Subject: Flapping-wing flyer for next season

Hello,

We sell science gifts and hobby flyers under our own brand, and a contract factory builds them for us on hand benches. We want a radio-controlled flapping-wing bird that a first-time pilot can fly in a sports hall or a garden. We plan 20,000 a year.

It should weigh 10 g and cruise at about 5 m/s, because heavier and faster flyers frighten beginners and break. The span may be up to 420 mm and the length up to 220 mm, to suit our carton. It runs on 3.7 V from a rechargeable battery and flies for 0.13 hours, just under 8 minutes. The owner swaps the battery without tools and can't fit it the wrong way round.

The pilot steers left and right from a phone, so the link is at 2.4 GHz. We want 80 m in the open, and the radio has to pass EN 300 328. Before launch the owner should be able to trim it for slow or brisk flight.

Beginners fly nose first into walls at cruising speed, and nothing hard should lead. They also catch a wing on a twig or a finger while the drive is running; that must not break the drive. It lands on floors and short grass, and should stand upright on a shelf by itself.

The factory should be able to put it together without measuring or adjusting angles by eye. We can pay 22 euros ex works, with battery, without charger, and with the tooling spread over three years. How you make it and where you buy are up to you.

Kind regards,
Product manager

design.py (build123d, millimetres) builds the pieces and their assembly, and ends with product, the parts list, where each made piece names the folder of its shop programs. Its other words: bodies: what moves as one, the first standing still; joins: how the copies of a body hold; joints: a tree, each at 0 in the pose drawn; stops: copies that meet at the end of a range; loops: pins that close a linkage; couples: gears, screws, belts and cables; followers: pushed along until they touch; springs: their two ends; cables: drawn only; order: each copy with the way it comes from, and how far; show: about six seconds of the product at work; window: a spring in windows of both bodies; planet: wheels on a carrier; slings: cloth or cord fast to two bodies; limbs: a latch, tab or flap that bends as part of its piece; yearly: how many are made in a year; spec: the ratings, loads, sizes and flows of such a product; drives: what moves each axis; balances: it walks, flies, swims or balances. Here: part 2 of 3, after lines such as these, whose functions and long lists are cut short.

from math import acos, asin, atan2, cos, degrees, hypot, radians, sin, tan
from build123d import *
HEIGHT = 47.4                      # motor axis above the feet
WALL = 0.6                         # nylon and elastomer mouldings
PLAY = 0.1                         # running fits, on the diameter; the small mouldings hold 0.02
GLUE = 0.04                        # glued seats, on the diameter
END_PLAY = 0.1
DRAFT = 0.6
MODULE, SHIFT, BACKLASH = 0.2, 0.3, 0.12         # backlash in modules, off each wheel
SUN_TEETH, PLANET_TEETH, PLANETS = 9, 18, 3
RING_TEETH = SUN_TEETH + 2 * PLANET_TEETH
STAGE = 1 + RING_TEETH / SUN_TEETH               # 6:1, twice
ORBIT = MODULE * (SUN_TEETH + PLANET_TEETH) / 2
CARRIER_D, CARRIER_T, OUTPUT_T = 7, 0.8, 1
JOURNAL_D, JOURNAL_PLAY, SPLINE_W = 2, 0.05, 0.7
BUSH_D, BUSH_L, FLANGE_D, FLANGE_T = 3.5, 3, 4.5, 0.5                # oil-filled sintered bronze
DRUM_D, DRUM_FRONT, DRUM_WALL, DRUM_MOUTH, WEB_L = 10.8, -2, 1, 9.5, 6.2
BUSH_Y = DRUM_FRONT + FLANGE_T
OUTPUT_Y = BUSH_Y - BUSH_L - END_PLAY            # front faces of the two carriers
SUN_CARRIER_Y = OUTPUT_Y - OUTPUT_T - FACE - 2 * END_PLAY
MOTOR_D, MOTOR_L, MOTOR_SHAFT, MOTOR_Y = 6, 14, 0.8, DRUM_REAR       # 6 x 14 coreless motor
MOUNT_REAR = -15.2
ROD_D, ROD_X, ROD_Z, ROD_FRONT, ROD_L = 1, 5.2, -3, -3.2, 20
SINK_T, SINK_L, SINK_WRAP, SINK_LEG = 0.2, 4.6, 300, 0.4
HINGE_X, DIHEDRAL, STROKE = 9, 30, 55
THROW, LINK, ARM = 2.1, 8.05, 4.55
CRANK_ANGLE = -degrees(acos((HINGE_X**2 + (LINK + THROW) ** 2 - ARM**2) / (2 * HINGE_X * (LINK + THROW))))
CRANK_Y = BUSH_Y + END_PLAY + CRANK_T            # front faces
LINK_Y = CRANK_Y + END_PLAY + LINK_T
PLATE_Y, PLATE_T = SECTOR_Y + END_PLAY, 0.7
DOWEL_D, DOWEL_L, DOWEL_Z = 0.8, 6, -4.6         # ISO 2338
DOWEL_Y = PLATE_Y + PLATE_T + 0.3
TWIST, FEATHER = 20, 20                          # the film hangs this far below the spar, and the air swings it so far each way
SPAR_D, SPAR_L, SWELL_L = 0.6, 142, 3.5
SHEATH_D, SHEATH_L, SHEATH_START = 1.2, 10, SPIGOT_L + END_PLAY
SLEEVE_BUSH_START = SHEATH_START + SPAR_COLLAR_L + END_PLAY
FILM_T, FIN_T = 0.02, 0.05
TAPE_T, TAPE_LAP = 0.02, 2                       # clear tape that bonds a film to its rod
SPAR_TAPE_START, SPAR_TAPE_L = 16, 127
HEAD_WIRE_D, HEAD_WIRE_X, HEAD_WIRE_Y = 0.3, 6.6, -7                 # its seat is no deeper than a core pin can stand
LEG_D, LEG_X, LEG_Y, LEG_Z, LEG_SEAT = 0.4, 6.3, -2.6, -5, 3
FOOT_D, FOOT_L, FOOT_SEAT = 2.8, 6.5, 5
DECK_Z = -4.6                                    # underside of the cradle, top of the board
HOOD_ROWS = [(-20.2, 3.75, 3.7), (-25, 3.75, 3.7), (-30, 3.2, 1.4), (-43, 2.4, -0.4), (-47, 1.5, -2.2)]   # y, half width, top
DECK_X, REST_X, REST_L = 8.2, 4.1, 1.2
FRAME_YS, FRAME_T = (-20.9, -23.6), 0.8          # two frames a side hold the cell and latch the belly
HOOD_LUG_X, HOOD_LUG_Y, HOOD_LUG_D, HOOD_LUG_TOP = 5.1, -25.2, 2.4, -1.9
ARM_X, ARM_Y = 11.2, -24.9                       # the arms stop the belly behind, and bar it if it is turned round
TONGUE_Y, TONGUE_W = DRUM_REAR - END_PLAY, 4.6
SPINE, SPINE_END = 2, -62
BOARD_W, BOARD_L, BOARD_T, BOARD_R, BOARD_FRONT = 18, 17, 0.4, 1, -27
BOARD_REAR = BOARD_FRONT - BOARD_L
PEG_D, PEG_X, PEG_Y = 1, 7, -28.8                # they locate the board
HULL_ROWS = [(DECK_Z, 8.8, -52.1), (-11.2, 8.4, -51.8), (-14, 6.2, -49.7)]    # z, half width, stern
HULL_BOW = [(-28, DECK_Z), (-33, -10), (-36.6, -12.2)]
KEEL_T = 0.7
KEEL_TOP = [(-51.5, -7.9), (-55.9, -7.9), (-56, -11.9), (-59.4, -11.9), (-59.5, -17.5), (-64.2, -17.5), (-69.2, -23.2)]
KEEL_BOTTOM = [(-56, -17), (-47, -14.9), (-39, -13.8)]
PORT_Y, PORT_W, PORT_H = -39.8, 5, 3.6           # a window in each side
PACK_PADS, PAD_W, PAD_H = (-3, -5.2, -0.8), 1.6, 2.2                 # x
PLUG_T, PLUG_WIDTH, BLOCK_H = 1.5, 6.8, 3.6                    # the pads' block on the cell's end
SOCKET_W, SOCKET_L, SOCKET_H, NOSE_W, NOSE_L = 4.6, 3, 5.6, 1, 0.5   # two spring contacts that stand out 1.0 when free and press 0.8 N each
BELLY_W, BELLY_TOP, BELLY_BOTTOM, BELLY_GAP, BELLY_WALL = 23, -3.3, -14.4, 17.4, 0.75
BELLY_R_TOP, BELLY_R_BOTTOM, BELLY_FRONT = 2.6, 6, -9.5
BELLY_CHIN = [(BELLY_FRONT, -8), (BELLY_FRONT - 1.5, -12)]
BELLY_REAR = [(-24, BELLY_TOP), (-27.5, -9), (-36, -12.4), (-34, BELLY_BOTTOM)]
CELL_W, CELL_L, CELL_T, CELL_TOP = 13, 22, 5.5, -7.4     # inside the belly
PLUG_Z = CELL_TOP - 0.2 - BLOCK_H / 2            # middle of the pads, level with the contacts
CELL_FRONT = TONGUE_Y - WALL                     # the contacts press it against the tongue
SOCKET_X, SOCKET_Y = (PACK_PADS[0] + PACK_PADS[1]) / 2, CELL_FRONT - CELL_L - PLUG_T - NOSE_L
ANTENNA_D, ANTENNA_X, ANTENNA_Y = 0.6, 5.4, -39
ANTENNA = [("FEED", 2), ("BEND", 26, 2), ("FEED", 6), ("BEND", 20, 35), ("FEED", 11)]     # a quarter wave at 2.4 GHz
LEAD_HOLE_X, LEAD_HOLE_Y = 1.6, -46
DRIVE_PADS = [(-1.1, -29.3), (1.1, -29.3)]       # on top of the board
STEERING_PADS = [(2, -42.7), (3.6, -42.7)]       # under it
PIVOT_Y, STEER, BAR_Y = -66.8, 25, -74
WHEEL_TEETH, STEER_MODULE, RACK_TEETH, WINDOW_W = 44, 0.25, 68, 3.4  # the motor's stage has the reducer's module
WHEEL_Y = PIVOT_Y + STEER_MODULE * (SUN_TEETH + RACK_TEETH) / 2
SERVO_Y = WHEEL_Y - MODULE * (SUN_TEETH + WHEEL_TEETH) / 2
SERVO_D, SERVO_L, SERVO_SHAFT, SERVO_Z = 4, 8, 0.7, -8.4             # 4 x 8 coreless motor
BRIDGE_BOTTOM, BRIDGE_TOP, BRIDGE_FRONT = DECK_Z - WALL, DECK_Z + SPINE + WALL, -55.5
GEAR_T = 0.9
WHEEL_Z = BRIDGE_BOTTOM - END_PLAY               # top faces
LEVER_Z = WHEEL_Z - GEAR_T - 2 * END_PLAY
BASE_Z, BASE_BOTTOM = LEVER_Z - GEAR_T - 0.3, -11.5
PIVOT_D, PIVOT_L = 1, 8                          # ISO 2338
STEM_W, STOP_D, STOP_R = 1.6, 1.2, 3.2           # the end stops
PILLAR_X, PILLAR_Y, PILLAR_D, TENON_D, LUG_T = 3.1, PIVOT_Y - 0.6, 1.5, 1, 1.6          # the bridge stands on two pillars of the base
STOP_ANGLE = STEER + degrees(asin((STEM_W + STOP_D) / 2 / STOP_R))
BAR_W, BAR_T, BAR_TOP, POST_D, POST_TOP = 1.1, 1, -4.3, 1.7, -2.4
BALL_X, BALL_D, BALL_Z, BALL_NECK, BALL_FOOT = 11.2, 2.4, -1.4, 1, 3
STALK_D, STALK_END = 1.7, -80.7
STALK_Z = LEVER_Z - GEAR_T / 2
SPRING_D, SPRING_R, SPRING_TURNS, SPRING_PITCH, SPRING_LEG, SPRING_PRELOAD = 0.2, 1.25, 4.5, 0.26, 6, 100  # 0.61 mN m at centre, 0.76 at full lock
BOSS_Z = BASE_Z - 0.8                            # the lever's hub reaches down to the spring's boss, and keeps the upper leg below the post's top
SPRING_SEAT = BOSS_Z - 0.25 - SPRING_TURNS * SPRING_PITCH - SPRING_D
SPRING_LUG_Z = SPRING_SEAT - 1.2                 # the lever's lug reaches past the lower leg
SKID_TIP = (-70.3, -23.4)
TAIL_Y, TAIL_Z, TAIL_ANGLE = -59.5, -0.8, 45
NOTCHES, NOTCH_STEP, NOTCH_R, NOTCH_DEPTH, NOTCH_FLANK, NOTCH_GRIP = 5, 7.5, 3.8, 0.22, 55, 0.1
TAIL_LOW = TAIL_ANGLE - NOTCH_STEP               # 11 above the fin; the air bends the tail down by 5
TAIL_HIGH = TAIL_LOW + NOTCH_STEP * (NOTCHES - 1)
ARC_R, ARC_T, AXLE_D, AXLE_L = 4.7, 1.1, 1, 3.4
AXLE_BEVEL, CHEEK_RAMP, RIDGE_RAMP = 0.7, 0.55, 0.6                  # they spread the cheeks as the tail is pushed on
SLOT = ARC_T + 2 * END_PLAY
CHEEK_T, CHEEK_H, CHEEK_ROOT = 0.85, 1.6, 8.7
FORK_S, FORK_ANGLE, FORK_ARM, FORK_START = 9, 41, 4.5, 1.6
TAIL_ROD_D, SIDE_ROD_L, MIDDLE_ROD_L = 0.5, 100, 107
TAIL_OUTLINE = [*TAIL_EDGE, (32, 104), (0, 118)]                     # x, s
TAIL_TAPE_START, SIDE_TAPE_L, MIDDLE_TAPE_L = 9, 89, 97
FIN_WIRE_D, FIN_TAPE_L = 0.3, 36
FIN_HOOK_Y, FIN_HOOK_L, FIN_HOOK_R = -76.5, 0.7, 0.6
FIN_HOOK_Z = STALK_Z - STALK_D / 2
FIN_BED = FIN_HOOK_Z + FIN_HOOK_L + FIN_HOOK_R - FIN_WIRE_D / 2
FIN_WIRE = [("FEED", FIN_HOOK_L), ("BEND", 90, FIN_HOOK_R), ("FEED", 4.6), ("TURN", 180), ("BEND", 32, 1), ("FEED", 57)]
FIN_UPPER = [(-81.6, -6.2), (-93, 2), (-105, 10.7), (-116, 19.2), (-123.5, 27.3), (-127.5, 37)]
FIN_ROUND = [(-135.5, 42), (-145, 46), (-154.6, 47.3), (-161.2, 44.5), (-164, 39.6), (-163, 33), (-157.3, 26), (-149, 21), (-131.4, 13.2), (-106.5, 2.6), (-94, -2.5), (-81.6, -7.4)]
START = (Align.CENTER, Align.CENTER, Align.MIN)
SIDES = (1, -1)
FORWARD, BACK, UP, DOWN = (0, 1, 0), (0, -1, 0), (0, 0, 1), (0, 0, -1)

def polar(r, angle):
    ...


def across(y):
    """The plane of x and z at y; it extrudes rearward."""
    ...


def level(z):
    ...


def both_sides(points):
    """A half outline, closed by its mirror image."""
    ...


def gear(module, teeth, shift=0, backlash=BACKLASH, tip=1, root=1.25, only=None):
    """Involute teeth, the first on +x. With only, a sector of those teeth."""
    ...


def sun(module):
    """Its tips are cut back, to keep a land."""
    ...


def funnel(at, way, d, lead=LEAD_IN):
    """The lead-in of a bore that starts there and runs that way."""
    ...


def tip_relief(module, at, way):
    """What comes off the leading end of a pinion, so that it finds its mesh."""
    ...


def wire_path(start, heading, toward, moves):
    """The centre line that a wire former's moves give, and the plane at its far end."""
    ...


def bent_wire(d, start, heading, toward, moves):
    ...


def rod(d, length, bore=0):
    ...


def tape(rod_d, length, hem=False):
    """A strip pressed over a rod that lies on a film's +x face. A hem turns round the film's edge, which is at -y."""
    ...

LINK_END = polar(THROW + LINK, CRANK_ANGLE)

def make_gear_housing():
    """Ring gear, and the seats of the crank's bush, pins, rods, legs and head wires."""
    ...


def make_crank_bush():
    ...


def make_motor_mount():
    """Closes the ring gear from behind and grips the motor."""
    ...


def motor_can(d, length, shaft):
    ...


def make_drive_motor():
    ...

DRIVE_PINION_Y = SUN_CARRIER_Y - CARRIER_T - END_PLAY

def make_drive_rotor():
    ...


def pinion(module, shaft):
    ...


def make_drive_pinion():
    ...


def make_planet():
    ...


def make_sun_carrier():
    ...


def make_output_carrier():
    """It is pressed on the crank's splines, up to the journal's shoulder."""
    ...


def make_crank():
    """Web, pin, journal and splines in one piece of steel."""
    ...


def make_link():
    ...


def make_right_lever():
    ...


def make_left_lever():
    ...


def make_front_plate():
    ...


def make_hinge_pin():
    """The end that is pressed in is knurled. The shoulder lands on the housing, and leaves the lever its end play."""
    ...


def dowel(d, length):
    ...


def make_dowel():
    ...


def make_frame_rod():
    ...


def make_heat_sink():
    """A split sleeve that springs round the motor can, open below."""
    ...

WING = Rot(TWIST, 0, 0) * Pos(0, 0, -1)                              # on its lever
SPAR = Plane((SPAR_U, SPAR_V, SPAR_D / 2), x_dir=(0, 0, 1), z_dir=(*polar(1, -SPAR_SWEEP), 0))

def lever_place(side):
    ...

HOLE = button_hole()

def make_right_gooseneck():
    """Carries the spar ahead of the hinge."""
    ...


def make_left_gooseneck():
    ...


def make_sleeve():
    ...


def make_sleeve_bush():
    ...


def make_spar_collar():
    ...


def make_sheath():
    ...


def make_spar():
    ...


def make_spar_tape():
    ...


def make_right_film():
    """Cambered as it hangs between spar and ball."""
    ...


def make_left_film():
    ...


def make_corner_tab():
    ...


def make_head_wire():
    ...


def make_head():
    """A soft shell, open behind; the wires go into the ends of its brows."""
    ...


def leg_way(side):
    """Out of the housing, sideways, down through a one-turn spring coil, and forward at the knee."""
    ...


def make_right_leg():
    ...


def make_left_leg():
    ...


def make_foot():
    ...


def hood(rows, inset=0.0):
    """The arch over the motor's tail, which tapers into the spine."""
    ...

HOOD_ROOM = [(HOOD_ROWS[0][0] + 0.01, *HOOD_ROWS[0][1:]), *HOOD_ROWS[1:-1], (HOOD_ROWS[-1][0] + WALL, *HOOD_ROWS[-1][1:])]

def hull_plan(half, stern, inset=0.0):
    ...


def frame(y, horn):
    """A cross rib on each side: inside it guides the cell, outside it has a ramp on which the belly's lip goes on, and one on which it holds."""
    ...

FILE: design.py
def make_cradle():
    """Motor hood, deck, the frames that hold the battery pack, and the square spine."""
    skin, room = hood(HOOD_ROWS), hood(HOOD_ROOM, WALL)
    frames = [frame(y, horn) for y, horn in zip(FRAME_YS, (True, False))]
    seat_front, seat_rear, edge = MOUNT_REAR - END_PLAY, ROD_FRONT - ROD_L, PEG_Y - 1.2
    with BuildPart() as cradle:
        with BuildSketch(level(DECK_Z)):
            Polygon(*both_sides([(TONGUE_W / 2, TONGUE_Y), (TONGUE_W / 2, seat_front), (ROD_X + 1.1, seat_front), (DECK_X, FRAME_YS[0] + 1), (DECK_X, ARM_Y), (ARM_X, ARM_Y),
                                 (ARM_X, ARM_Y - 1), (DECK_X + 1, BOARD_FRONT), (PEG_X + 1, edge), (PEG_X - 1, edge), (PEG_X - 2, BOARD_FRONT), (0, BOARD_FRONT)]), align=None)
            Polygon(*both_sides([(HULL_ROWS[0][1], BOARD_REAR), (1.3, HULL_ROWS[0][2])]), align=None)
        extrude(amount=WALL)
        add([skin, *frames])
        with BuildSketch(level(DECK_Z)):                            # a cored lug on each side of the hood
            for s in SIDES:
                SlotCenterPoint((s * (HOOD_LUG_X - 0.6), HOOD_LUG_Y), (s * HOOD_LUG_X, HOOD_LUG_Y), HOOD_LUG_D)
        extrude(amount=HOOD_LUG_TOP - DECK_Z)
        with Locations([(s * HOOD_LUG_X, HOOD_LUG_Y, DECK_Z + WALL) for s in SIDES]):
            Cylinder(HOOD_LUG_D / 2 - WALL, HOOD_LUG_TOP - DECK_Z, align=START, mode=Mode.SUBTRACT)
        with BuildSketch(across(HOOD_ROWS[-1][0] + 0.3)):
            with Locations((0, DECK_Z)):
                Rectangle(SPINE - GLUE, SPINE - GLUE / 2, align=(Align.CENTER, Align.MIN))
        extrude(amount=HOOD_ROWS[-1][0] + 0.3 - SPINE_END)
        chamfer(cradle.edges().group_by(Axis.Y)[0], 0.25)
        with BuildSketch(across(seat_front)) as seats:              # the two rods are glued in these
            with Locations([(s * ROD_X, DECK_Z) for s in SIDES]):
                Rectangle(ROD_D + 2 * WALL, ROD_Z - DECK_Z + ROD_D / 2 + WALL, align=(Align.CENTER, Align.MIN))
            fillet(seats.vertices().group_by(Axis.Y)[-1], ROD_D / 2 + WALL - 0.1)
        extrude(amount=seat_front - seat_rear + WALL)
        with BuildSketch(level(DECK_Z)):                            # ribs that bear on the cell, ahead of the frames and behind them
            with Locations([(s * (TONGUE_W - WALL) / 2, TONGUE_Y) for s in SIDES]):
                Rectangle(WALL, TONGUE_Y - HOOD_ROWS[0][0], align=(Align.CENTER, Align.MAX))
            with Locations([(s * REST_X, BOARD_FRONT + 0.3) for s in SIDES]):
                Rectangle(WALL, REST_L, align=(Align.CENTER, Align.MIN))
        extrude(amount=CELL_TOP - DECK_Z)
        with BuildSketch(Plane.YZ):                                 # tongue in front of the cell, with a lead-in
            Polygon((TONGUE_Y, DECK_Z), (CELL_FRONT, DECK_Z), (CELL_FRONT, CELL_TOP - 1), (TONGUE_Y - 0.2, CELL_TOP - 1.9), (TONGUE_Y, CELL_TOP - 1.9), align=None)
        extrude(amount=TONGUE_W / 2, both=True)
        with BuildSketch(level(DECK_Z)):
            with Locations([(s * PEG_X, PEG_Y) for s in SIDES], (0, HULL_ROWS[0][2] + WALL + PEG_D / 2 + 0.05)):
                Circle(PEG_D / 2)
        extrude(amount=-BOARD_T)
        add(room, mode=Mode.SUBTRACT)
        with BuildSketch(across(seat_front)):
            with Locations([(s * ROD_X, DECK_Z) for s in SIDES]):
                SlotCenterToCenter(2 * (ROD_Z - DECK_Z), ROD_D + GLUE, rotation=90)
        extrude(amount=seat_front - seat_rear, mode=Mode.SUBTRACT)
        with Locations((0, -31.5, 0), (0, -39, 0)):                 # vents
            Cylinder(0.55, 6, mode=Mode.SUBTRACT)
    return cradle.part


def tub(inset=0.0):
    (top, *rim), (turn, *bilge), (floor, *flat) = HULL_ROWS
    with BuildPart() as solid:
        for z, size in ((top + inset, rim), (turn + inset / 3, bilge), (floor + inset, (flat[0] + inset / 2, flat[1] - inset / 2))):
            with BuildSketch(level(z)):
                Polygon(*hull_plan(*size, inset), align=None)
        loft(ruled=True)
    return solid.part


def make_keel_hull():
    """Covers the board from below, and runs out into the keel."""
    skin, room = tub(), tub(WALL)
    rise = tan(radians(DRAFT)) * 16
    with BuildPart() as hull:
        with BuildSketch(Plane.YZ):
            Polygon(*KEEL_TOP, *KEEL_BOTTOM, align=None)
        extrude(amount=1, both=True)
        with BuildSketch(across(0)):
            Polygon(*both_sides([(KEEL_T / 2 - 0.05 + rise, KEEL_TOP[0][1]), (KEEL_T / 2 - 0.05, KEEL_TOP[0][1] - 16)]), align=None)
        extrude(amount=80, mode=Mode.INTERSECT)
        add(skin)
        add(room, mode=Mode.SUBTRACT)
        with BuildSketch(Plane.YZ):
            Polygon(*HULL_BOW, (HULL_BOW[-1][0] - 0.1, -16), (-20, -16), (-20, DECK_Z), align=None)
            with Locations((BOARD_REAR - GLUE, DECK_Z - BOARD_T)):  # the board's recess
                Rectangle(20, 2, align=(Align.MIN, Align.MIN))
            with Locations((PORT_Y, DECK_Z - BOARD_T)):
                RectangleRounded(PORT_W, 2 * PORT_H, 0.6)
        extrude(amount=12, both=True, mode=Mode.SUBTRACT)
        with Locations([(s * LEAD_HOLE_X, LEAD_HOLE_Y, HULL_ROWS[-1][0]) for s in SIDES]):
            Cylinder(0.55, 3, mode=Mode.SUBTRACT)
    return hull.part


def belly_tube(inset=0.0):
    """It widens rearward by its draft."""
    with BuildPart() as tube:
        for y, less in ((BELLY_FRONT + inset, 0.14), (BELLY_REAR[2][0] - 1 - inset, -0.14)):
            less += inset
            with BuildSketch(across(y)) as row:
                with Locations((0, (BELLY_TOP + BELLY_BOTTOM) / 2 + 0.05)):
                    Rectangle(BELLY_W - 2 * less, BELLY_TOP - BELLY_BOTTOM - 2 * less)
                fillet(row.vertices().group_by(Axis.Y)[0], BELLY_R_BOTTOM - less)
                fillet(row.vertices().group_by(Axis.Y)[-1], BELLY_R_TOP - less)
        loft()
    return tube.part


BELLY_SLOTS = [(s * 2, -13.5) for s in SIDES]


def make_belly():
    """Carries the cell. Its lips spring over the cradle's ramps, which draw it up until the cell lies on its ribs."""
    skin, room = belly_tube(), belly_tube(BELLY_WALL)
    with BuildPart() as belly:
        add(skin)
        add(room, mode=Mode.SUBTRACT)
        with BuildSketch(across(BELLY_FRONT)):
            with Locations((0, BELLY_TOP)):
                Rectangle(BELLY_GAP - 0.3, 4)
        extrude(amount=30, taper=-DRAFT, mode=Mode.SUBTRACT)
        for s in SIDES:                                             # ribs under the cell
            with BuildSketch(level(BELLY_BOTTOM + 0.3)):
                Polygon(*[(s * x, y) for x, y in ((4, BELLY_FRONT - 1.5), (5, BELLY_FRONT - 1.5), (4.8, -28), (4.2, -28))], align=None)
            extrude(amount=CELL_TOP - CELL_T - BELLY_BOTTOM - 0.3, dir=(0, 0, 1))
        with BuildSketch(Plane.YZ):
            Polygon((BELLY_REAR[0][0], -2), *BELLY_REAR, (BELLY_REAR[-1][0], -15), (-40, -15), (-40, -2), align=None)
            Polygon(*BELLY_CHIN, (BELLY_CHIN[-1][0], -15), (BELLY_FRONT, -15), align=None)
        extrude(amount=15, both=True, mode=Mode.SUBTRACT)
        with BuildSketch(level(BELLY_BOTTOM)):
            with Locations(BELLY_SLOTS):
                RectangleRounded(2.2, 2, 0.4)
        extrude(amount=1.5, both=True, mode=Mode.SUBTRACT)
    return belly.part


def make_cell():
    with BuildPart() as cell:
        Box(CELL_W, CELL_L, CELL_T, align=(Align.CENTER, Align.MAX, Align.MAX))
        fillet(cell.edges().filter_by(Axis.Y), 1.4)
    return cell.part


def make_board():
    with BuildPart() as board:
        with BuildSketch():
            with Locations((0, BOARD_FRONT - BOARD_L / 2)):
                RectangleRounded(BOARD_W, BOARD_L, BOARD_R)
            with Locations([(s * PEG_X, PEG_Y) for s in SIDES]):
                Circle((PEG_D + PLAY) / 2, mode=Mode.SUBTRACT)
            with Locations((ANTENNA_X, ANTENNA_Y)):
                Circle((ANTENNA_D + PLAY) / 2, mode=Mode.SUBTRACT)
        extrude(amount=BOARD_T)
    return board.part


def make_cell_socket():
    with BuildPart() as socket:
        Box(SOCKET_W, SOCKET_L, SOCKET_H, align=(Align.CENTER, Align.MAX, Align.MAX))
        middle = PLUG_Z - DECK_Z + BOARD_T
        for x in PACK_PADS[:2]:
            with BuildSketch(Plane.YZ.offset(x - SOCKET_X)):
                with BuildLine():
                    bow = ThreePointArc((0, middle - 1.1), (NOSE_L, middle), (0, middle + 1.1))
                    Line(bow @ 1, bow @ 0)
                make_face()
            extrude(amount=NOSE_W / 2, both=True)
    return socket.part


def make_cell_plug():
    """The pack's terminal block, soldered to the tabs of the cell; its upper edge leads the contacts on to the pads."""
    with BuildPart() as plug:
        Box(PLUG_WIDTH, PLUG_T - 0.1, BLOCK_H, align=(Align.CENTER, Align.MAX, Align.CENTER))
        chamfer(plug.edges().group_by(Axis.Y)[0].sort_by(Axis.Z)[-1], 0.6)
        with Locations([(x - PACK_PADS[0], 0.1 - PLUG_T, 0) for x in PACK_PADS]):
            Box(PAD_W, 0.2, PAD_H)
    return plug.part


ANTENNA_WAY = ((0, 0, 0), (0, 0, 1), (*polar(1, 93), 0), ANTENNA)


def make_antenna():
    return bent_wire(ANTENNA_D, *ANTENNA_WAY)


# ---------------------------------------------------------------- steering

PIVOT_TOP = BRIDGE_TOP - 0.3
WHEEL_PIN_TOP = DECK_Z - 0.05
CUP_TOP, CUP_BOTTOM = -15.2, SERVO_Z - SERVO_L - WALL
PILLARS = [(s * PILLAR_X, PILLAR_Y) for s in SIDES]
SPRING_GAP = 2 * SPRING_R - SPRING_D             # width of the post and of the lug between the legs


def make_steering_base():
    """Motor socket, pin seats, spring post, the bridge's pillars and the tail skid."""
    outer = SERVO_D / 2 + WALL
    back = SERVO_Y - SERVO_D / 2 - 0.1
    with BuildPart() as base:
        with BuildSketch(level(BASE_Z)):
            with Locations((0, SERVO_Y)):
                Circle(outer)
            with Locations((0, WHEEL_Y)):
                Circle(1)
            with Locations((0, SERVO_Y)):
                Rectangle(0.8, WHEEL_Y - SERVO_Y, align=(Align.CENTER, Align.MIN))
        extrude(amount=BASE_BOTTOM - BASE_Z)
        with Locations((0, PIVOT_Y, BASE_BOTTOM)):                  # the spring's boss
            Cylinder(1, BOSS_Z - BASE_BOTTOM, align=START)
        with BuildSketch(level(SPRING_SEAT)):
            with Locations((0, PIVOT_Y)):
                Circle(1.5)
                Rectangle(2, SERVO_Y - PIVOT_Y, align=(Align.CENTER, Align.MIN))
        extrude(amount=BASE_BOTTOM - SPRING_SEAT)
        with BuildSketch(level(SPRING_SEAT)):                       # stiffening flange
            Polygon(*both_sides([(0.9, WHEEL_Y), (outer + 0.7, SERVO_Y + 1), (outer + 0.7, SERVO_Y - 1), (PILLAR_X + 0.9, PILLAR_Y + 0.6),
                                 (PILLAR_X + 0.9, PILLAR_Y - 0.6), (SPRING_GAP / 2, PIVOT_Y - 3.1)]), align=None)
        extrude(amount=0.7, dir=(0, 0, -1))
        with BuildSketch(across(PILLAR_Y)):                         # rib under the pillars
            Polygon(*both_sides([(0.8, BASE_BOTTOM), (PILLAR_X + 0.7, SPRING_SEAT - 0.7), (PILLAR_X + 0.7, SPRING_SEAT)]), align=None)
        extrude(amount=WALL / 2, both=True)
        for d, bottom, top in ((PILLAR_D, SPRING_SEAT, BRIDGE_BOTTOM), (TENON_D, BRIDGE_BOTTOM, BRIDGE_BOTTOM + LUG_T)):
            with BuildSketch(level(bottom)):
                with Locations(PILLARS):
                    Circle(d / 2)
            extrude(amount=top - bottom, taper=DRAFT * (d == PILLAR_D))
        chamfer(base.edges().group_by(Axis.Z)[-1], 0.2)
        with Locations((0, PIVOT_Y - 3.1, SPRING_SEAT)):
            Box(SPRING_GAP, 0.7, BASE_Z + END_PLAY - SPRING_SEAT, align=(Align.CENTER, Align.MIN, Align.MIN))
        with Locations((0, SERVO_Y, CUP_BOTTOM)):
            Cylinder(outer, CUP_TOP - CUP_BOTTOM, align=START)
        with BuildSketch(Plane.YZ):
            Polygon((back, BASE_BOTTOM), (PIVOT_Y - 0.8, BASE_BOTTOM), (back - 1.2, -14), (back - 1.3, CUP_BOTTOM), (-67.6, -19.8), SKID_TIP,
                    (KEEL_TOP[-1][0] - 0.5, SKID_TIP[1] - 0.3), *[(y - GLUE, z) for y, z in KEEL_TOP[:-3:-1]], (back, CUP_BOTTOM), align=None)
        extrude(amount=0.5, both=True)
        for y, d, floor in ((SERVO_Y, SERVO_D + GLUE, SERVO_Z - SERVO_L), (SERVO_Y, 2.6, CUP_BOTTOM), (WHEEL_Y, DOWEL_D + GLUE, WHEEL_PIN_TOP - DOWEL_L),
                            (PIVOT_Y, PIVOT_D + GLUE, PIVOT_TOP - PIVOT_L)):
            with Locations((0, y, floor)):
                Cylinder(d / 2, 12, align=START, mode=Mode.SUBTRACT)
        add([funnel((0, y, z), DOWN, d + GLUE, 0.15) for y, z, d in ((SERVO_Y, BASE_Z, SERVO_D), (WHEEL_Y, BASE_Z, DOWEL_D), (PIVOT_Y, BOSS_Z, PIVOT_D))], mode=Mode.SUBTRACT)
    return base.part


STOPS = [(s * STOP_R * sin(radians(STOP_ANGLE)), PIVOT_Y - STOP_R * cos(radians(STOP_ANGLE))) for s in SIDES]


def vee(side, angle, start, end, deeper=0.0):
    """A ridge along a radius of the tail's pivot, from a cheek into the arc's face."""
    out, tip = Vector(0, *polar(1, 180 - angle)), ARC_T / 2 - NOTCH_DEPTH - deeper
    half = (SLOT / 2 - tip) * tan(radians(NOTCH_FLANK))
    with BuildPart() as ridge:
        with BuildSketch(Plane(out * start, x_dir=(side, 0, 0), z_dir=out)):
            Polygon((tip, 0), (SLOT / 2, -half), (SLOT / 2, half), align=None)
        extrude(amount=end - start)
    return ridge.part


def make_bridge():
    """Socket for the spine, upper pin seats, the lever's stops, and the tail's axle and notched arc."""
    notches = [vee(s, TAIL_LOW + k * NOTCH_STEP, NOTCH_R - RIDGE_RAMP - 0.2, ARC_R + 0.1) for s in SIDES for k in range(NOTCHES)]
    pivot = Plane.YZ.shift_origin((0, TAIL_Y, TAIL_Z))
    floor = BRIDGE_TOP - TAIL_Z - 0.2
    with BuildPart() as bridge:
        with BuildSketch(across(BRIDGE_FRONT)):
            with Locations((0, DECK_Z + SPINE / 2)):
                RectangleRounded(SPINE + 2 * WALL, SPINE + 2 * WALL, 0.4)
        extrude(amount=BRIDGE_FRONT - SPINE_END + WALL)
        with BuildSketch(level(BRIDGE_BOTTOM)):
            with Locations((0, PIVOT_Y)):
                Circle(1.3)
                Rectangle(1.2, SPINE_END - PIVOT_Y, align=(Align.CENTER, Align.MIN))
        extrude(amount=BRIDGE_TOP - BRIDGE_BOTTOM)
        with BuildSketch(level(BRIDGE_BOTTOM)):
            for x, y in STOPS:
                SlotCenterPoint((x / 2, (y + PIVOT_Y) / 2), (x, y), STOP_D + 0.2)
            for x, y in PILLARS:
                SlotCenterPoint((x / 2, (y + PIVOT_Y) / 2), (x, y), TENON_D + 2 * WALL)
        extrude(amount=LUG_T)
        with BuildSketch(level(BRIDGE_BOTTOM)):
            with Locations(STOPS):
                Circle(STOP_D / 2)
        extrude(amount=LEVER_Z - GEAR_T - BRIDGE_BOTTOM)
        with BuildSketch(pivot):
            Polygon((1, floor), (1, 0), polar(1, 80), polar(2 * ARC_R, 180 - TAIL_HIGH - NOTCH_STEP - 2), (-2 * ARC_R, floor), align=None)
            Circle(ARC_R, mode=Mode.INTERSECT)
            Circle(1.05)
            Polygon((-1.9, -0.5), (-1.7, 0.6), (-2.6, 0.9), (-3.7, -0.5), align=None, mode=Mode.SUBTRACT)
        extrude(amount=ARC_T / 2, both=True)
        with Locations(pivot.origin):
            add(notches, mode=Mode.SUBTRACT)
        with BuildSketch(pivot):
            Circle(AXLE_D / 2)
        extrude(amount=AXLE_L / 2, both=True)
        with BuildSketch(Plane(Pos(pivot.origin) * Rot(-TAIL_ANGLE, 0, 0))):                # bevels on the side that the tail comes from
            for s in SIDES:
                Polygon(*[(s * x, y) for x, y in ((AXLE_L / 2, 0.1), (AXLE_L / 2 - AXLE_BEVEL, -AXLE_D / 2 - 0.01), (AXLE_L / 2, -AXLE_D / 2 - 0.01))][::s], align=None)
        extrude(amount=AXLE_D / 2 + 0.01, both=True, mode=Mode.SUBTRACT)
        with BuildSketch(across(BRIDGE_FRONT)):
            with Locations((0, DECK_Z + SPINE / 2)):
                Rectangle(SPINE, SPINE)
        extrude(amount=BRIDGE_FRONT - SPINE_END, mode=Mode.SUBTRACT)
        for y, d, top in ((WHEEL_Y, DOWEL_D, DECK_Z), (PIVOT_Y, PIVOT_D, BRIDGE_TOP)):
            with Locations((0, y, BRIDGE_BOTTOM)):
                Cylinder((d + GLUE) / 2, top - BRIDGE_BOTTOM, align=START, mode=Mode.SUBTRACT)
            add(funnel((0, y, BRIDGE_BOTTOM), UP, d + GLUE, 0.1), mode=Mode.SUBTRACT)
        with Locations([(x, y, BRIDGE_BOTTOM) for x, y in PILLARS]):
            Cylinder((TENON_D + GLUE) / 2, LUG_T, align=START, mode=Mode.SUBTRACT)
    return bridge.part


def make_steering_motor():
    return motor_can(SERVO_D, SERVO_L, SERVO_SHAFT)


def make_steering_rotor():
    return rod(SERVO_SHAFT, WHEEL_Z - SERVO_Z + SERVO_L - 1)


def make_steering_pinion():
    return pinion(MODULE, SERVO_SHAFT)


def make_steering_wheel():
    """A spoked wheel with its pinion; z points down."""
    large, small = gear(MODULE, WHEEL_TEETH, -SHIFT), sun(STEER_MODULE)
    with BuildPart() as wheel:
        with BuildSketch() as web:
            Circle(3.3)
            Circle(1.5, mode=Mode.SUBTRACT)
            with PolarLocations(2, 4):
                Rectangle(3, 0.8, mode=Mode.SUBTRACT)
            fillet(web.vertices(), 0.3)
        windows = extrude(amount=GEAR_T, mode=Mode.PRIVATE)
        extrude(large, amount=GEAR_T)
        add(windows, mode=Mode.SUBTRACT)
        with BuildSketch(level(GEAR_T)):
            add(small, rotation=180)
        extrude(amount=WHEEL_Z - GEAR_T - BASE_Z - END_PLAY)
        Cylinder((DOWEL_D + PLAY) / 2, 8, mode=Mode.SUBTRACT)
        add(tip_relief(STEER_MODULE, (0, 0, WHEEL_Z - BASE_Z - END_PLAY), DOWN), mode=Mode.SUBTRACT)
    return wheel.part


def make_pivot_pin():
    return dowel(PIVOT_D, PIVOT_L)


def make_steering_lever():
    """Toothed sector, stem, crossbar with two balls, and the fin's socket; its origin is on the pivot."""
    sector = gear(STEER_MODULE, RACK_TEETH, -SHIFT, only=[k + 0.5 for k in range(-6, 6)])
    bar, shaft = BAR_Y - PIVOT_Y, SERVO_Y - PIVOT_Y
    sweep_arc = Edge.make_circle(shaft, start_angle=90 - STEER, end_angle=90 + STEER)
    with BuildPart() as lever:
        with BuildSketch(level(LEVER_Z)):
            add(sector, rotation=90)
            SlotArc(sweep_arc, WINDOW_W + 1.4)
            Rectangle(STEM_W, -bar, align=(Align.CENTER, Align.MAX))
            Polygon(*both_sides([(3.6, 2.6), (1, 0)]), align=None)
            SlotArc(sweep_arc, WINDOW_W, mode=Mode.SUBTRACT)        # the motor's pinion stands in this window
        extrude(amount=-GEAR_T)
        with Locations((0, 0, BOSS_Z + END_PLAY)):
            Cylinder(1.2, WHEEL_Z - BOSS_Z - END_PLAY, align=START)
        with Locations((0, bar, STALK_Z - 1)):
            Cylinder(POST_D / 2 + 0.1, POST_TOP - STALK_Z + 1, align=START)
        fillet(lever.edges().sort_by(Axis.Z)[-1], 0.5)
        with BuildSketch(level(BAR_TOP)):
            with Locations((0, bar)):
                Rectangle(2 * BALL_X, BAR_W)
            with Locations([(s * BALL_X, bar) for s in SIDES]):
                Circle(BALL_FOOT / 2)
        extrude(amount=-BAR_T)
        with Locations([(s * BALL_X, bar, BAR_TOP) for s in SIDES]):
            Cylinder(BALL_NECK / 2, BALL_Z - BAR_TOP, align=START)
        with Locations([(s * BALL_X, bar, BALL_Z) for s in SIDES]):
            Sphere(BALL_D / 2)
        with Locations((0, -SPRING_LEG + 0.3, SPRING_LUG_Z)):       # lug between the spring's legs
            Box(SPRING_GAP, 0.7, LEVER_Z - SPRING_LUG_Z, align=(Align.CENTER, Align.MIN, Align.MIN))
        with BuildSketch(across(bar)):
            with Locations((0, STALK_Z)):
                Circle(STALK_D / 2)
        extrude(amount=BAR_Y - STALK_END)
        with Locations((0, FIN_HOOK_Y - PIVOT_Y, FIN_HOOK_Z)):      # the fin wire's hook and its groove
            Box(FIN_WIRE_D + GLUE, FIN_WIRE_D + GLUE, 3, align=START, mode=Mode.SUBTRACT)
        with Locations((0, FIN_HOOK_Y - PIVOT_Y, FIN_BED)):
            Box(FIN_WIRE_D + GLUE, 6, 1, align=(Align.CENTER, Align.MAX, Align.MIN), mode=Mode.SUBTRACT)
        Cylinder((PIVOT_D + PLAY) / 2, 30, mode=Mode.SUBTRACT)
    return lever.part


SPRING_WAY = ((-SPRING_R, -SPRING_LEG, 0), (0, 1, 0), (1, 0, 0), [("FEED", SPRING_LEG), ("BEND", 360 * SPRING_TURNS, SPRING_R, SPRING_PITCH), ("FEED", SPRING_LEG)])


def make_centring_spring():
    return bent_wire(SPRING_D, *SPRING_WAY)


FIN_WIRE_WAY = ((0, 0, 0), (0, 0, 1), (0, -1, 0), FIN_WIRE)


def make_fin_wire():
    return bent_wire(FIN_WIRE_D, *FIN_WIRE_WAY)


def make_fin():
    with BuildPart() as fin:
        with BuildSketch():
            with BuildLine():
                Spline(FIN_UPPER)
                Spline(FIN_UPPER[-1], *FIN_ROUND)
                Line(FIN_ROUND[-1], FIN_UPPER[0])
            make_face()
        extrude(amount=FIN_T, dir=(0, 0, 1))
    return fin.part


def make_fin_tape():
    return tape(FIN_WIRE_D, FIN_TAPE_L)


# ---------------------------------------------------------------- tail

FORK = [Plane((0, -FORK_S, 0), x_dir=(0, 0, 1), z_dir=(*polar(1, -90 + a), 0)) for a in (FORK_ANGLE, -FORK_ANGLE, 0)]


def make_tail_hub():
    """Two springy cheeks that snap over the axle and click into the arc's notches, and three grooved arms; the tail runs along -y."""
    drop = TAIL_Z - BRIDGE_TOP
    heels = []                                                      # they meet the bridge at the ends of the swing
    for angle, reach in ((TAIL_LOW, (-2.6, -0.1)), (TAIL_HIGH, (0.1, 3.6))):
        heels += [Vector(polar(drop, angle - 90)) + polar(along, angle) for along in reach]
    toe = heels[-1] + polar(0.8, TAIL_HIGH + 90)
    start, eye = NOTCH_R - 0.2 - RIDGE_RAMP, (AXLE_D + PLAY) / 2 + 0.05
    ridges = [vee(s, 0, start, NOTCH_R + 0.2, NOTCH_GRIP) for s in SIDES]
    back, low, high = -FORK_S - 0.8, -CHEEK_H / 2, CHEEK_H / 2
    with BuildPart() as hub:
        with BuildSketch(Plane.YZ):
            Polygon((back, TAIL_ROD_D / 2), (back, low), (-3.4, low), *[(p.X, p.Y) for p in (*heels, toe)], (0.4, 1.2), (-1, 1.2), (-3, high), (-CHEEK_ROOT, high), align=None)
            Circle((AXLE_D + PLAY) / 2, mode=Mode.SUBTRACT)
        extrude(amount=SLOT / 2 + CHEEK_T, both=True)
        for arm in FORK:
            with BuildSketch(arm):
                with Locations((TAIL_ROD_D / 2, 0)):
                    Rectangle(1.05, TAIL_ROD_D + 1, align=(Align.MAX, Align.CENTER))
            extrude(amount=FORK_ARM)
        for arm in FORK:
            with BuildSketch(arm.offset(FORK_START)):
                with Locations((0.5, 0)):
                    SlotCenterToCenter(1, TAIL_ROD_D + GLUE)
            extrude(amount=FORK_ARM, mode=Mode.SUBTRACT)
        with Locations((0, -CHEEK_ROOT, 0)):
            Box(SLOT, 14, 8, align=(Align.CENTER, Align.MIN, Align.CENTER), mode=Mode.SUBTRACT)
        add(ridges)
        with BuildSketch(level(eye)):                               # ramps on the ridges' ends, and from the cheeks' edges to their eyes
            Polygon(*both_sides([(ARC_T / 2 - NOTCH_DEPTH - NOTCH_GRIP, -start - RIDGE_RAMP), (SLOT / 2, -start), (SLOT / 2, eye),
                                 (SLOT / 2 + CHEEK_RAMP, eye + 0.8), (SLOT / 2 + CHEEK_RAMP, 3)]), align=None)
        extrude(amount=3, dir=DOWN, mode=Mode.SUBTRACT)
    return hub.part


def make_side_rod():
    return rod(TAIL_ROD_D, SIDE_ROD_L)


def make_middle_rod():
    return rod(TAIL_ROD_D, MIDDLE_ROD_L)


def make_side_tape():
    return tape(TAIL_ROD_D, SIDE_TAPE_L, hem=True)


def make_middle_tape():
    return tape(TAIL_ROD_D, MIDDLE_TAPE_L)


def make_tail_film():
    with BuildPart() as film:
        with BuildSketch():
            Polygon(*both_sides([(x, -s) for x, s in TAIL_OUTLINE]), align=None)
        extrude(amount=FILM_T, dir=(0, 0, 1))
    return film.part


# ---------------------------------------------------------------- places

BODY = Pos(0, 0, HEIGHT)
TAIL = BODY * Pos(0, TAIL_Y, TAIL_Z) * Rot(-TAIL_ANGLE, 0, 0)


def on_axis(y, x=0, z=0, angle=0):
    """For a piece whose own z points rearward."""
    return BODY * across(y).location * Pos(x, z) * Rot(0, 0, angle)


def hanging(y, z, angle=0):
    """For a piece whose own z points down."""
    return BODY * Pos(0, y, z) * Rot(180, 0, 0) * Rot(0, 0, angle)


def on_wing(side, place=Location()):
    """A place on the right wing, or its mirror image on the left."""
    plane = Plane(place)
    origin, x, z = (Vector(side * v.X, v.Y, v.Z) for v in (plane.origin, plane.x_dir, plane.z_dir))
    return BODY * lever_place(side) * WING * Plane(origin, x_dir=x, z_dir=z).location


def wing_place(side):
    return BODY * lever_place(side) * WING


def leg_place(side):
    return BODY * Pos(side * LEG_X, LEG_Y, LEG_Z)


PLANET_PLACES = [on_axis(y - END_PLAY, *polar(ORBIT, CRANK_ANGLE + 360 * k / PLANETS), CRANK_ANGLE) for y in (OUTPUT_Y - OUTPUT_T, SUN_CARRIER_Y - CARRIER_T) for k in range(PLANETS)]
SHEATH = SPAR.offset(SHEATH_START).location
TURNED_OVER = {1: Location(), -1: Rot(180, 0, 0)}                    # a hem, on the right and on the left
FIN_END = wire_path(*FIN_WIRE_WAY)[1]

if __name__ == "__main__":
    planet, hinge_pin, dowel_pin, frame_rod, head_wire, foot = make_planet(), make_hinge_pin(), make_dowel(), make_frame_rod(), make_head_wire(), make_foot()
    sleeve, sheath, spar, tab, side_rod = make_sleeve(), make_sheath(), make_spar(), make_corner_tab(), make_side_rod()
    sleeve_bush, spar_collar, spar_tape, side_tape = make_sleeve_bush(), make_spar_collar(), make_spar_tape(), make_side_tape()
    assembly = Compound(children=[
        BODY * make_gear_housing(),  # Gear housing-1
        on_axis(BUSH_Y) * make_crank_bush(),  # Crank bush-1
        BODY * make_motor_mount(),  # Motor mount-1
        *[on_axis(ROD_FRONT, s * ROD_X, ROD_Z) * frame_rod for s in SIDES],  # Frame rod

        on_axis(MOTOR_Y) * make_drive_motor(),  # Drive motor-1
        on_axis(DRIVE_PINION_Y) * make_drive_rotor(),  # Drive rotor-1
        on_axis(DRIVE_PINION_Y, angle=180 + CRANK_ANGLE) * make_drive_pinion(),  # Drive pinion-1
        on_axis(MOUNT_REAR - 2 * END_PLAY, angle=90 - SINK_WRAP / 2) * make_heat_sink(),  # Heat sink-1
        on_axis(SUN_CARRIER_Y, angle=CRANK_ANGLE) * make_sun_carrier(),  # Sun carrier-1
        on_axis(OUTPUT_Y, angle=CRANK_ANGLE) * make_output_carrier(),  # Output carrier-1
        *[place * planet for place in PLANET_PLACES],  # Planet
        on_axis(CRANK_Y, angle=CRANK_ANGLE) * make_crank(),  # Crank-1
        on_axis(LINK_Y, *polar(THROW, CRANK_ANGLE), CRANK_ANGLE) * make_link(),  # Link-1
        BODY * lever_place(1) * make_right_lever(),  # Right lever-1
        BODY * lever_place(-1) * make_left_lever(),  # Left lever-1
        on_axis(PLATE_Y + PLATE_T) * make_front_plate(),  # Front plate-1
        *[on_axis(PLATE_Y + PLATE_T, s * HINGE_X) * hinge_pin for s in SIDES],  # Hinge pin
        on_axis(DOWEL_Y, 0, DOWEL_Z) * dowel_pin,  # Dowel-1
        wing_place(1) * make_right_gooseneck(),  # Right gooseneck-1
        wing_place(-1) * make_left_gooseneck(),  # Left gooseneck-1
        *[on_wing(s, SPAR.location) * sleeve for s in SIDES],  # Sleeve
        *[on_wing(s, SPAR.offset(SLEEVE_BUSH_START).location) * sleeve_bush for s in SIDES],  # Sleeve bush
        *[on_wing(s, SHEATH) * sheath for s in SIDES],  # Sheath
        *[on_wing(s, SHEATH) * spar for s in SIDES],  # Spar
        *[on_wing(s, SHEATH) * spar_collar for s in SIDES],  # Spar collar
        *[on_wing(s, SPAR.offset(SPAR_TAPE_START + SPAR_TAPE_L / 2).location) * TURNED_OVER[s] * spar_tape for s in SIDES],  # Spar tape
        wing_place(1) * make_right_film(),  # Right film-1
        wing_place(-1) * make_left_film(),  # Left film-1
        *[on_wing(s, HOLE) * tab for s in SIDES],  # Corner tab
        *[BODY * Pos(s * HEAD_WIRE_X, HEAD_WIRE_Y) * head_wire for s in SIDES],  # Head wire
        BODY * make_head(),  # Head-1
        leg_place(1) * make_right_leg(),  # Right leg-1
        leg_place(-1) * make_left_leg(),  # Left leg-1
        *[leg_place(s) * wire_path(*leg_way(s))[1].offset(-FOOT_SEAT).location * foot for s in SIDES],  # Foot
        BODY * make_cradle(),  # Cradle-1
        BODY * make_keel_hull(),  # Keel hull-1
        BODY * make_belly(),  # Belly-1
        BODY * Pos(0, CELL_FRONT, CELL_TOP) * make_cell(),  # Cell-1
        BODY * Pos(0, 0, DECK_Z - BOARD_T) * make_board(),  # Board-1
        BODY * Pos(SOCKET_X, SOCKET_Y, DECK_Z - BOARD_T) * make_cell_socket(),  # Cell socket-1
        BODY * Pos(PACK_PADS[0], CELL_FRONT - CELL_L, PLUG_Z) * make_cell_plug(),  # Cell plug-1
        BODY * Pos(ANTENNA_X, ANTENNA_Y, DECK_Z - BOARD_T - 0.3) * make_antenna(),  # Antenna-1
        BODY * make_bridge(),  # Bridge-1
        BODY * make_steering_base(),  # Steering base-1
        hanging(SERVO_Y, SERVO_Z) * make_steering_motor(),  # Steering motor-1
        hanging(SERVO_Y, WHEEL_Z) * make_steering_rotor(),  # Steering rotor-1
        hanging(SERVO_Y, WHEEL_Z, 90) * make_steering_pinion(),  # Steering pinion-1
        hanging(WHEEL_Y, WHEEL_Z, -90) * make_steering_wheel(),  # Steering wheel-1
        hanging(WHEEL_Y, WHEEL_PIN_TOP) * dowel_pin,  # Dowel-2
        hanging(PIVOT_Y, PIVOT_TOP) * make_pivot_pin(),  # Pivot pin-1
        BODY * Pos(0, PIVOT_Y) * make_steering_lever(),  # Steering lever-1
        BODY * Pos(0, PIVOT_Y, SPRING_SEAT + SPRING_D / 2 + SPRING_TURNS * SPRING_PITCH) * make_centring_spring(),  # Centring spring-1
        BODY * Pos(0, FIN_HOOK_Y, FIN_HOOK_Z) * make_fin_wire(),  # Fin wire-1
        BODY * Plane.YZ.offset(FIN_WIRE_D / 2).location * make_fin(),  # Fin-1
        BODY * Pos(0, FIN_HOOK_Y, FIN_HOOK_Z) * Plane(FIN_END.origin, x_dir=(-1, 0, 0), z_dir=FIN_END.z_dir).offset(-FIN_TAPE_L / 2).location * make_fin_tape(),  # Fin tape-1
        TAIL * make_tail_hub(),  # Tail hub-1
        *[TAIL * arm.offset(FORK_START).location * side_rod for arm in FORK[:2]],  # Side rod
        TAIL * FORK[2].offset(FORK_START).location * make_middle_rod(),  # Middle rod-1
        TAIL * Pos(0, 0, TAIL_ROD_D / 2) * make_tail_film(),  # Tail film-1
        *[TAIL * arm.offset(TAIL_TAPE_START + SIDE_TAPE_L / 2).location * Rot(0, 0, 180) * TURNED_OVER[-s] * side_tape for arm, s in zip(FORK, SIDES)],  # Side tape
        TAIL * FORK[2].offset(TAIL_TAPE_START + MIDDLE_TAPE_L / 2).location * Rot(0, 0, 180) * make_middle_tape(),  # Middle tape-1
    ])


def at(x, y, z):
    return [x, y, z + HEIGHT]


def made(name, material, finish, **more):
    return {name: {"folder": name.lower().replace(" ", "_"), "material": material, "finish": finish, **more}}


def bought(name, what, material, finish, grams, **more):
    return {name: {"bought": what, "material": material, "finish": finish, "grams": grams, **more}}


def hinge(name, on, place, axis, **more):
    return {"name": name, "type": "hinge", "on": on, "moves": name, "at": list(place), "axis": list(axis), **more}


def put(copies, way, travel, **more):
    return {"put": copies if isinstance(copies, list) else [copies], "from": list(way), "travel": travel, **more}


def folded(copy):
    """A tape that is wound round the edge of its film."""
    return {"put": [copy], "in_place": "wound"}


def lead(colour, d, *points):
    """A lead on the frame, through these points."""
    ways = [(Vector(b) - Vector(a)).normalized() for a, b in zip([points[0], *points[:-1]], [*points[1:], points[-1]])]
    return {"d": d, "finish": f"{colour} plastic", "through": [["frame", at(*p), list(way)] for p, way in zip(points, ways)]}


BLACK, WHITE, ORANGE = "black plastic", "white plastic", "#ff7a10 plastic"
ACETAL, FILM, WIRE, NECK, CRANK_STEEL = "acetal (POM)", "PET", "stainless spring steel 301", "PPS-GF40", "stainless steel 420"
DRIVE_MOTOR = "coreless DC motor 6 x 14, 3.7 V 0.8 W, 53000 rpm, knurled shaft"
STEERING_MOTOR = "coreless DC motor 4 x 8, 3.7 V 32 ohm, 54000 rpm, knurled shaft"
WINGS = (("right", "Right", 1, 1), ("left", "Left", -1, 2))
SPARS = {s: Plane(on_wing(s, SHEATH)) for s in SIDES}
ABOVE_FILM = {s: Plane(wing_place(s)).z_dir for s in SIDES}
ABOVE_TAB = {s: Plane(on_wing(s, HOLE)).z_dir for s in SIDES}
OUTWARD = {s: Plane(wing_place(s)).x_dir * s for s in SIDES}
ABOVE_TAIL = Plane(TAIL).z_dir
STEER_RATIOS = (RACK_TEETH / SUN_TEETH, WHEEL_TEETH / SUN_TEETH)
TURNS = (0, 0, 0, 0.5, 1, 1, 1, 0.5, -0.5, -1, -1, -1, -0.5, 0)
LEADS = (("red", -1), ("blue", 1))

product = {
    "name": "Radio-controlled flapping-wing flyer",
    "yearly": 20000,
    "balances": True,
    "pieces": {
        **made("Gear housing", "PA6", BLACK), **made("Motor mount", "PA6", BLACK), **made("Front plate", "PA6", BLACK),
        **made("Drive pinion", "PA6", WHITE), **made("Planet", ACETAL, WHITE), **made("Sun carrier", "PA6", WHITE), **made("Output carrier", "PA6", WHITE),
        **made("Crank", CRANK_STEEL, "stainless steel"), **made("Link", "PA6", BLACK), **made("Right lever", ACETAL, BLACK), **made("Left lever", "PA6", BLACK),
        **made("Hinge pin", "stainless steel 304", "stainless steel"), **made("Heat sink", "aluminium 5052-H32", "aluminium", flexible=True),
        **made("Right gooseneck", NECK, BLACK), **made("Left gooseneck", NECK, BLACK), **made("Sleeve", "stainless steel 304", "blackened steel"), **made("Sleeve bush", ACETAL, BLACK),
        **made("Sheath", "PA6", BLACK), **made("Spar collar", "PA6", BLACK),
        **made("Right film", FILM, WHITE, flexible=True), **made("Left film", FILM, WHITE, flexible=True), **made("Corner tab", FILM, WHITE, flexible=True),
        **made("Head", "TPU", ORANGE), **made("Head wire", WIRE, "stainless steel", flexible=True),
        **made("Right leg", WIRE, "stainless steel", flexible=True), **made("Left leg", WIRE, "stainless steel", flexible=True), **made("Foot", "TPU", "dark grey plastic"),
        **made("Cradle", "PA6", WHITE), **made("Keel hull", "PA6", WHITE), **made("Belly", "PA6", ORANGE, flexible=True),
        **made("Board", "FR4", WHITE), **made("Antenna", "copper", "black paint"),
        **made("Bridge", "PA6", BLACK), **made("Steering base", "PA6", BLACK), **made("Steering pinion", "PA6", WHITE), **made("Steering wheel", "PA6", BLACK),
        **made("Steering lever", "PA6", BLACK), **made("Centring spring", WIRE, "stainless steel", flexible=True),
        **made("Fin wire", WIRE, "stainless steel", flexible=True), **made("Fin", FILM, WHITE, flexible=True),
        **made("Tail hub", "PA6", BLACK), **made("Tail film", FILM, WHITE, flexible=True),
        **bought("Drive motor", DRIVE_MOTOR, "steel", "nickel", 1.6), **bought("Drive rotor", DRIVE_MOTOR, "steel", "steel", 0.06),
        **bought("Steering motor", STEERING_MOTOR, "steel", "nickel", 0.47), **bought("Steering rotor", STEERING_MOTOR, "steel", "steel", 0.03),
        **bought("Crank bush", f"flanged bush {JOURNAL_D} x {BUSH_D} x {BUSH_L}, oil-filled", "sintered bronze", "bronze", 0.15),
        **bought("Cell", "lithium polymer cell 3.7 V 80 mAh 25C, with protection and thermistor", "lithium polymer", "light grey plastic", 2.2),
        **bought("Cell socket", "spring battery connector, right angle, two gold contacts of 2 A, 5000 matings", "PA6", "dark grey plastic", 0.1),
        **bought("Cell plug", "battery terminal block with three gold contact pads of 2 A", "PA6", "dark grey plastic", 0.05),
        **{name: piece for kind, length, grams in (("Spar", SPAR_TAPE_L, 0.02), ("Side", SIDE_TAPE_L, 0.013), ("Middle", MIDDLE_TAPE_L, 0.012), ("Fin", FIN_TAPE_L, 0.004))
           for name, piece in bought(f"{kind} tape", f"polyester adhesive tape {TAPE_T} thick, {length} long", FILM, "clear", grams, flexible=True).items()},
        **bought("Frame rod", f"pultruded carbon rod {ROD_D} x {ROD_L}", "carbon fibre", BLACK, 0.025),
        **bought("Spar", f"pultruded carbon rod {SPAR_D} x {SPAR_L}", "carbon fibre", BLACK, 0.063),
        **bought("Side rod", f"pultruded carbon rod {TAIL_ROD_D} x {SIDE_ROD_L}", "carbon fibre", BLACK, 0.031),
        **bought("Middle rod", f"pultruded carbon rod {TAIL_ROD_D} x {MIDDLE_ROD_L}", "carbon fibre", BLACK, 0.033),
        "Dowel": {"bought": f"ISO2338 {DOWEL_D}x{DOWEL_L}"}, "Pivot pin": {"bought": f"ISO2338 {PIVOT_D}x{PIVOT_L}"},
    },
    "bodies": {
        "frame": ["Gear housing-1"],
        "crank": ["Output carrier-1", "Crank-1"],
        "sun carrier": ["Sun carrier-1"],
        "drive rotor": ["Drive rotor-1", "Drive pinion-1"],
        **{f"planet {k}": [f"Planet-{k}"] for k in range(1, 2 * PLANETS + 1)},
        "link": ["Link-1"],
        **{f"{side} wing": [f"{Side} lever-1", f"{Side} gooseneck-1", f"Sleeve-{n}", f"Sleeve bush-{n}"] for side, Side, s, n in WINGS},
        **{f"{side} spar": [f"Sheath-{n}", f"Spar-{n}", f"Spar collar-{n}", f"{Side} film-1", f"Spar tape-{n}"] for side, Side, s, n in WINGS},
        "steering": ["Steering lever-1", "Fin wire-1", "Fin-1", "Fin tape-1", "Corner tab-1", "Corner tab-2"],
        "steering wheel": ["Steering wheel-1"],
        "steering rotor": ["Steering rotor-1", "Steering pinion-1"],
        "tail": ["Tail hub-1", "Side rod-1", "Side rod-2", "Middle rod-1", "Tail film-1", "Side tape-1", "Side tape-2", "Middle tape-1"],
    },
    "joins": [
        *[[f"Frame rod-{n}", seat, "glue"] for n in (1, 2) for seat in ("Gear housing-1", "Motor mount-1", "Cradle-1")],
        ["Drive motor-1", "Motor mount-1", "press"], ["Heat sink-1", "Drive motor-1", "clamp"], ["Drive pinion-1", "Drive rotor-1", "press"], ["Output carrier-1", "Crank-1", "press"],
        ["Crank bush-1", "Gear housing-1", "press"], ["Hinge pin-1", "Gear housing-1", "press"], ["Hinge pin-2", "Gear housing-1", "press"], ["Dowel-1", "Gear housing-1", "glue"], ["Dowel-1", "Front plate-1", "glue"],
        *[join for side, Side, s, n in WINGS for join in (
            [f"{Side} gooseneck-1", f"{Side} lever-1", "press"], [f"Sleeve-{n}", f"{Side} gooseneck-1", "glue"], [f"Sleeve bush-{n}", f"Sleeve-{n}", "press"],
            [f"Spar-{n}", f"Sheath-{n}", "glue"], [f"Sheath-{n}", f"Spar collar-{n}", "glue"],
            [f"Spar tape-{n}", f"Spar-{n}", "glue"], [f"Spar tape-{n}", f"{Side} film-1", "glue"], [f"{Side} film-1", f"{Side} gooseneck-1", "glue"],
            [f"Corner tab-{n}", f"{Side} film-1", "glue"], [f"Corner tab-{n}", "Steering lever-1", "snap"],
            [f"Head wire-{n}", "Gear housing-1", "glue"], [f"Head wire-{n}", "Head-1", "glue"], [f"{Side} leg-1", "Gear housing-1", "glue"], [f"Foot-{n}", f"{Side} leg-1", "glue"])],
        ["Board-1", "Cradle-1", "glue"], ["Keel hull-1", "Cradle-1", "glue"], ["Keel hull-1", "Board-1", "glue"], ["Belly-1", "Cradle-1", "snap"], ["Cell-1", "Belly-1", "glue"],
        ["Cell socket-1", "Board-1", "solder"], ["Cell plug-1", "Cell-1", "solder"], ["Antenna-1", "Board-1", "solder"],
        ["Bridge-1", "Cradle-1", "glue"], ["Steering motor-1", "Steering base-1", "glue"], ["Steering pinion-1", "Steering rotor-1", "press"],
        ["Dowel-2", "Steering base-1", "glue"], ["Pivot pin-1", "Steering base-1", "glue"], ["Pivot pin-1", "Bridge-1", "glue"],
        ["Bridge-1", "Steering base-1", "glue"], ["Keel hull-1", "Steering base-1", "glue"],
        ["Fin wire-1", "Steering lever-1", "glue"], ["Fin tape-1", "Fin wire-1", "glue"], ["Fin tape-1", "Fin-1", "glue"],
        *[join for kind, n in (("Side", 1), ("Side", 2), ("Middle", 1)) for join in (
            [f"{kind} rod-{n}", "Tail hub-1", "glue"], [f"{kind} tape-{n}", f"{kind} rod-{n}", "glue"], [f"{kind} tape-{n}", "Tail film-1", "glue"])],
    ],
    "joints": [
        *[hinge(name, "frame", at(0, y, 0), BACK) for name, y in (("crank", DRUM_FRONT), ("sun carrier", SUN_CARRIER_Y), ("drive rotor", MOTOR_Y))],
        *[hinge(f"planet {k + 1}", ("crank", "sun carrier")[k // PLANETS], place.position, BACK) for k, place in enumerate(PLANET_PLACES)],
        hinge("link", "crank", on_axis(LINK_Y, *polar(THROW, CRANK_ANGLE)).position, BACK),
        *[hinge(f"{side} wing", "frame", at(s * HINGE_X, 0, 0), (0, -s, 0), range=[-STROKE, 0]) for side, Side, s, n in WINGS],
        *[hinge(f"{side} spar", f"{side} wing", SPARS[s].origin, SPARS[s].z_dir * s, range=[-FEATHER, FEATHER], holds_by="load") for side, Side, s, n in WINGS],
        hinge("steering", "frame", at(0, PIVOT_Y, LEVER_Z), UP, range=[-STEER, STEER]),
        hinge("steering wheel", "frame", at(0, WHEEL_Y, WHEEL_Z), UP),
        hinge("steering rotor", "frame", at(0, SERVO_Y, SERVO_Z), UP),
        hinge("tail", "frame", at(0, TAIL_Y, TAIL_Z), (-1, 0, 0), range=[TAIL_LOW - TAIL_ANGLE, TAIL_HIGH - TAIL_ANGLE], holds_by=["right cheek", "Bridge-1"]),
    ],
    "loops": [{"between": ["link", "right wing"], "at": list(on_axis(LINK_Y, *LINK_END).position), "axis": BACK}],
    "couples": [
        {"follows": "sun carrier", "drive": "crank", "ratio": STAGE, "between": ["Sun carrier-1", "Planet-1"], "planet": True},
        {"follows": "drive rotor", "drive": "sun carrier", "ratio": STAGE, "between": ["Drive pinion-1", "Planet-4"], "planet": True},
        *[{"follows": f"planet {k + 1}", "drive": ("crank", "sun carrier")[k // PLANETS], "ratio": -RING_TEETH / PLANET_TEETH, "between": [f"Planet-{k + 1}", "Gear housing-1"], "planet": True}
          for k in range(2 * PLANETS)],
        {"follows": "left wing", "drive": "right wing", "ratio": 1, "between": ["Left lever-1", "Right lever-1"]},
        {"follows": "steering wheel", "drive": "steering", "ratio": -STEER_RATIOS[0], "between": ["Steering wheel-1", "Steering lever-1"]},
        {"follows": "steering rotor", "drive": "steering wheel", "ratio": -STEER_RATIOS[1], "between": ["Steering pinion-1", "Steering wheel-1"]},
    ],
    "stops": [{"joint": "steering", "at": s * STEER, "between": ["Steering lever-1", "Bridge-1"]} for s in SIDES],     # the tail ends where the heels of its cheeks land on the bridge
    "limbs": [{"name": f"{side} cheek", "of": "Tail hub-1", "box": [[min(0, 3 * s), -CHEEK_ROOT + 0.4, -4], [max(0, 3 * s), 5, 4]],
               "at": list((TAIL * Pos(s * (SLOT + CHEEK_T) / 2, -CHEEK_ROOT + 0.4, 0)).position), "axis": list(ABOVE_TAIL * -s), "range": [0, 7.5]} for side, Side, s, n in WINGS],
    "followers": [{"joint": f"{side} cheek", "between": ["Tail hub-1", "Bridge-1"], "toward": -1} for side, Side, s, n in WINGS],
    "slings": [[f"{Side} film-1", f"{side} wing", "steering"] for side, Side, s, n in WINGS],
    "springs": [{"copy": "Centring spring-1", "from": ["frame", at(SPRING_R, PIVOT_Y - 2.7, SPRING_SEAT + SPRING_D / 2)],
                 "to": ["steering", at(-SPRING_R, PIVOT_Y - SPRING_LEG + 0.6, BOSS_Z - 0.35)], "window": True}],
    # Drive motor: 0.22 mN m at 35,000 rpm and 0.65 at stall; 36:1 at 70%, with the crank's bearing, gives 5.5 and 16.
    # Steering motor: 0.052 mN m at stall; 36.9:1 at 80% gives 1.5. A turn is held at 60% duty (0.26 W), which gives 0.9.
    "drives": [
        {"joint": "crank", "by": ["Drive motor-1", "Drive rotor-1"], "rated": 0.0055, "peak": 0.016, "speed": 5800},
        {"joint": "steering", "by": ["Steering motor-1", "Steering rotor-1"], "rated": 0.0009, "peak": 0.0015, "speed": 250},
    ],
    # Rails: cell 3.7 V, 2.0 A at most, from its pads by the spring contacts to J1; 3.0 V, 20 mA, from U3 for the radio controller U1 and the inertial sensor U2.
    # Drive motor: 0.45 A, 1.3 A starting, switched by Q1 at J2; U1 reads its current across the shunt R10, and cuts it after 0.3 s over 1 A.
    # Steering motor: 0.11 A, reversed by the H-bridge Q2 to Q5 at J3. Antenna at J4.
    # SW1 turns the 3.0 V rail off, and with it both drives. No lead crosses a moving joint.
    "cables": [
        *[lead(colour, 0.45, (s * 1.1, MOTOR_Y - MOTOR_L, 0), (s * 1.1, -26.2, -0.6), (s * 1.1, -28.7, -2.8), (*pad, DECK_Z)) for (colour, s), pad in zip(LEADS, DRIVE_PADS)],
        *[lead(colour, 0.35, (s * 0.8, SERVO_Y, SERVO_Z - SERVO_L), (s * 0.9, SERVO_Y + 0.6, -18.2), (s * 1.1, -58.5, -18), (s * 1.3, -50, -15.6), (s * LEAD_HOLE_X, LEAD_HOLE_Y - 0.7, -15),
               (s * LEAD_HOLE_X, LEAD_HOLE_Y, -13.6), (s * LEAD_HOLE_X, LEAD_HOLE_Y + 0.3, -11), (*pad, -7.5), (*pad, DECK_Z - BOARD_T)) for (colour, s), pad in zip(LEADS, STEERING_PADS)],
    ],
    "order": [
        {"put": ["Gear housing-1"]},
        put("Crank bush-1", FORWARD, 7), put("Crank-1", FORWARD, 8), put("Output carrier-1", BACK, 7),
        put([f"Planet-{k}" for k in (1, 2, 3)], BACK, 6), put("Sun carrier-1", BACK, 6), put([f"Planet-{k}" for k in (4, 5, 6)], BACK, 4),
        put(["Frame rod-1", "Frame rod-2"], BACK, 9),
        {"group": "drive", "steps": [{"put": ["Drive motor-1", "Drive rotor-1"]}, put("Drive pinion-1", FORWARD, 3), put("Motor mount-1", FORWARD, 10), put("Heat sink-1", BACK, 9)]},
        put("@drive", BACK, 18),
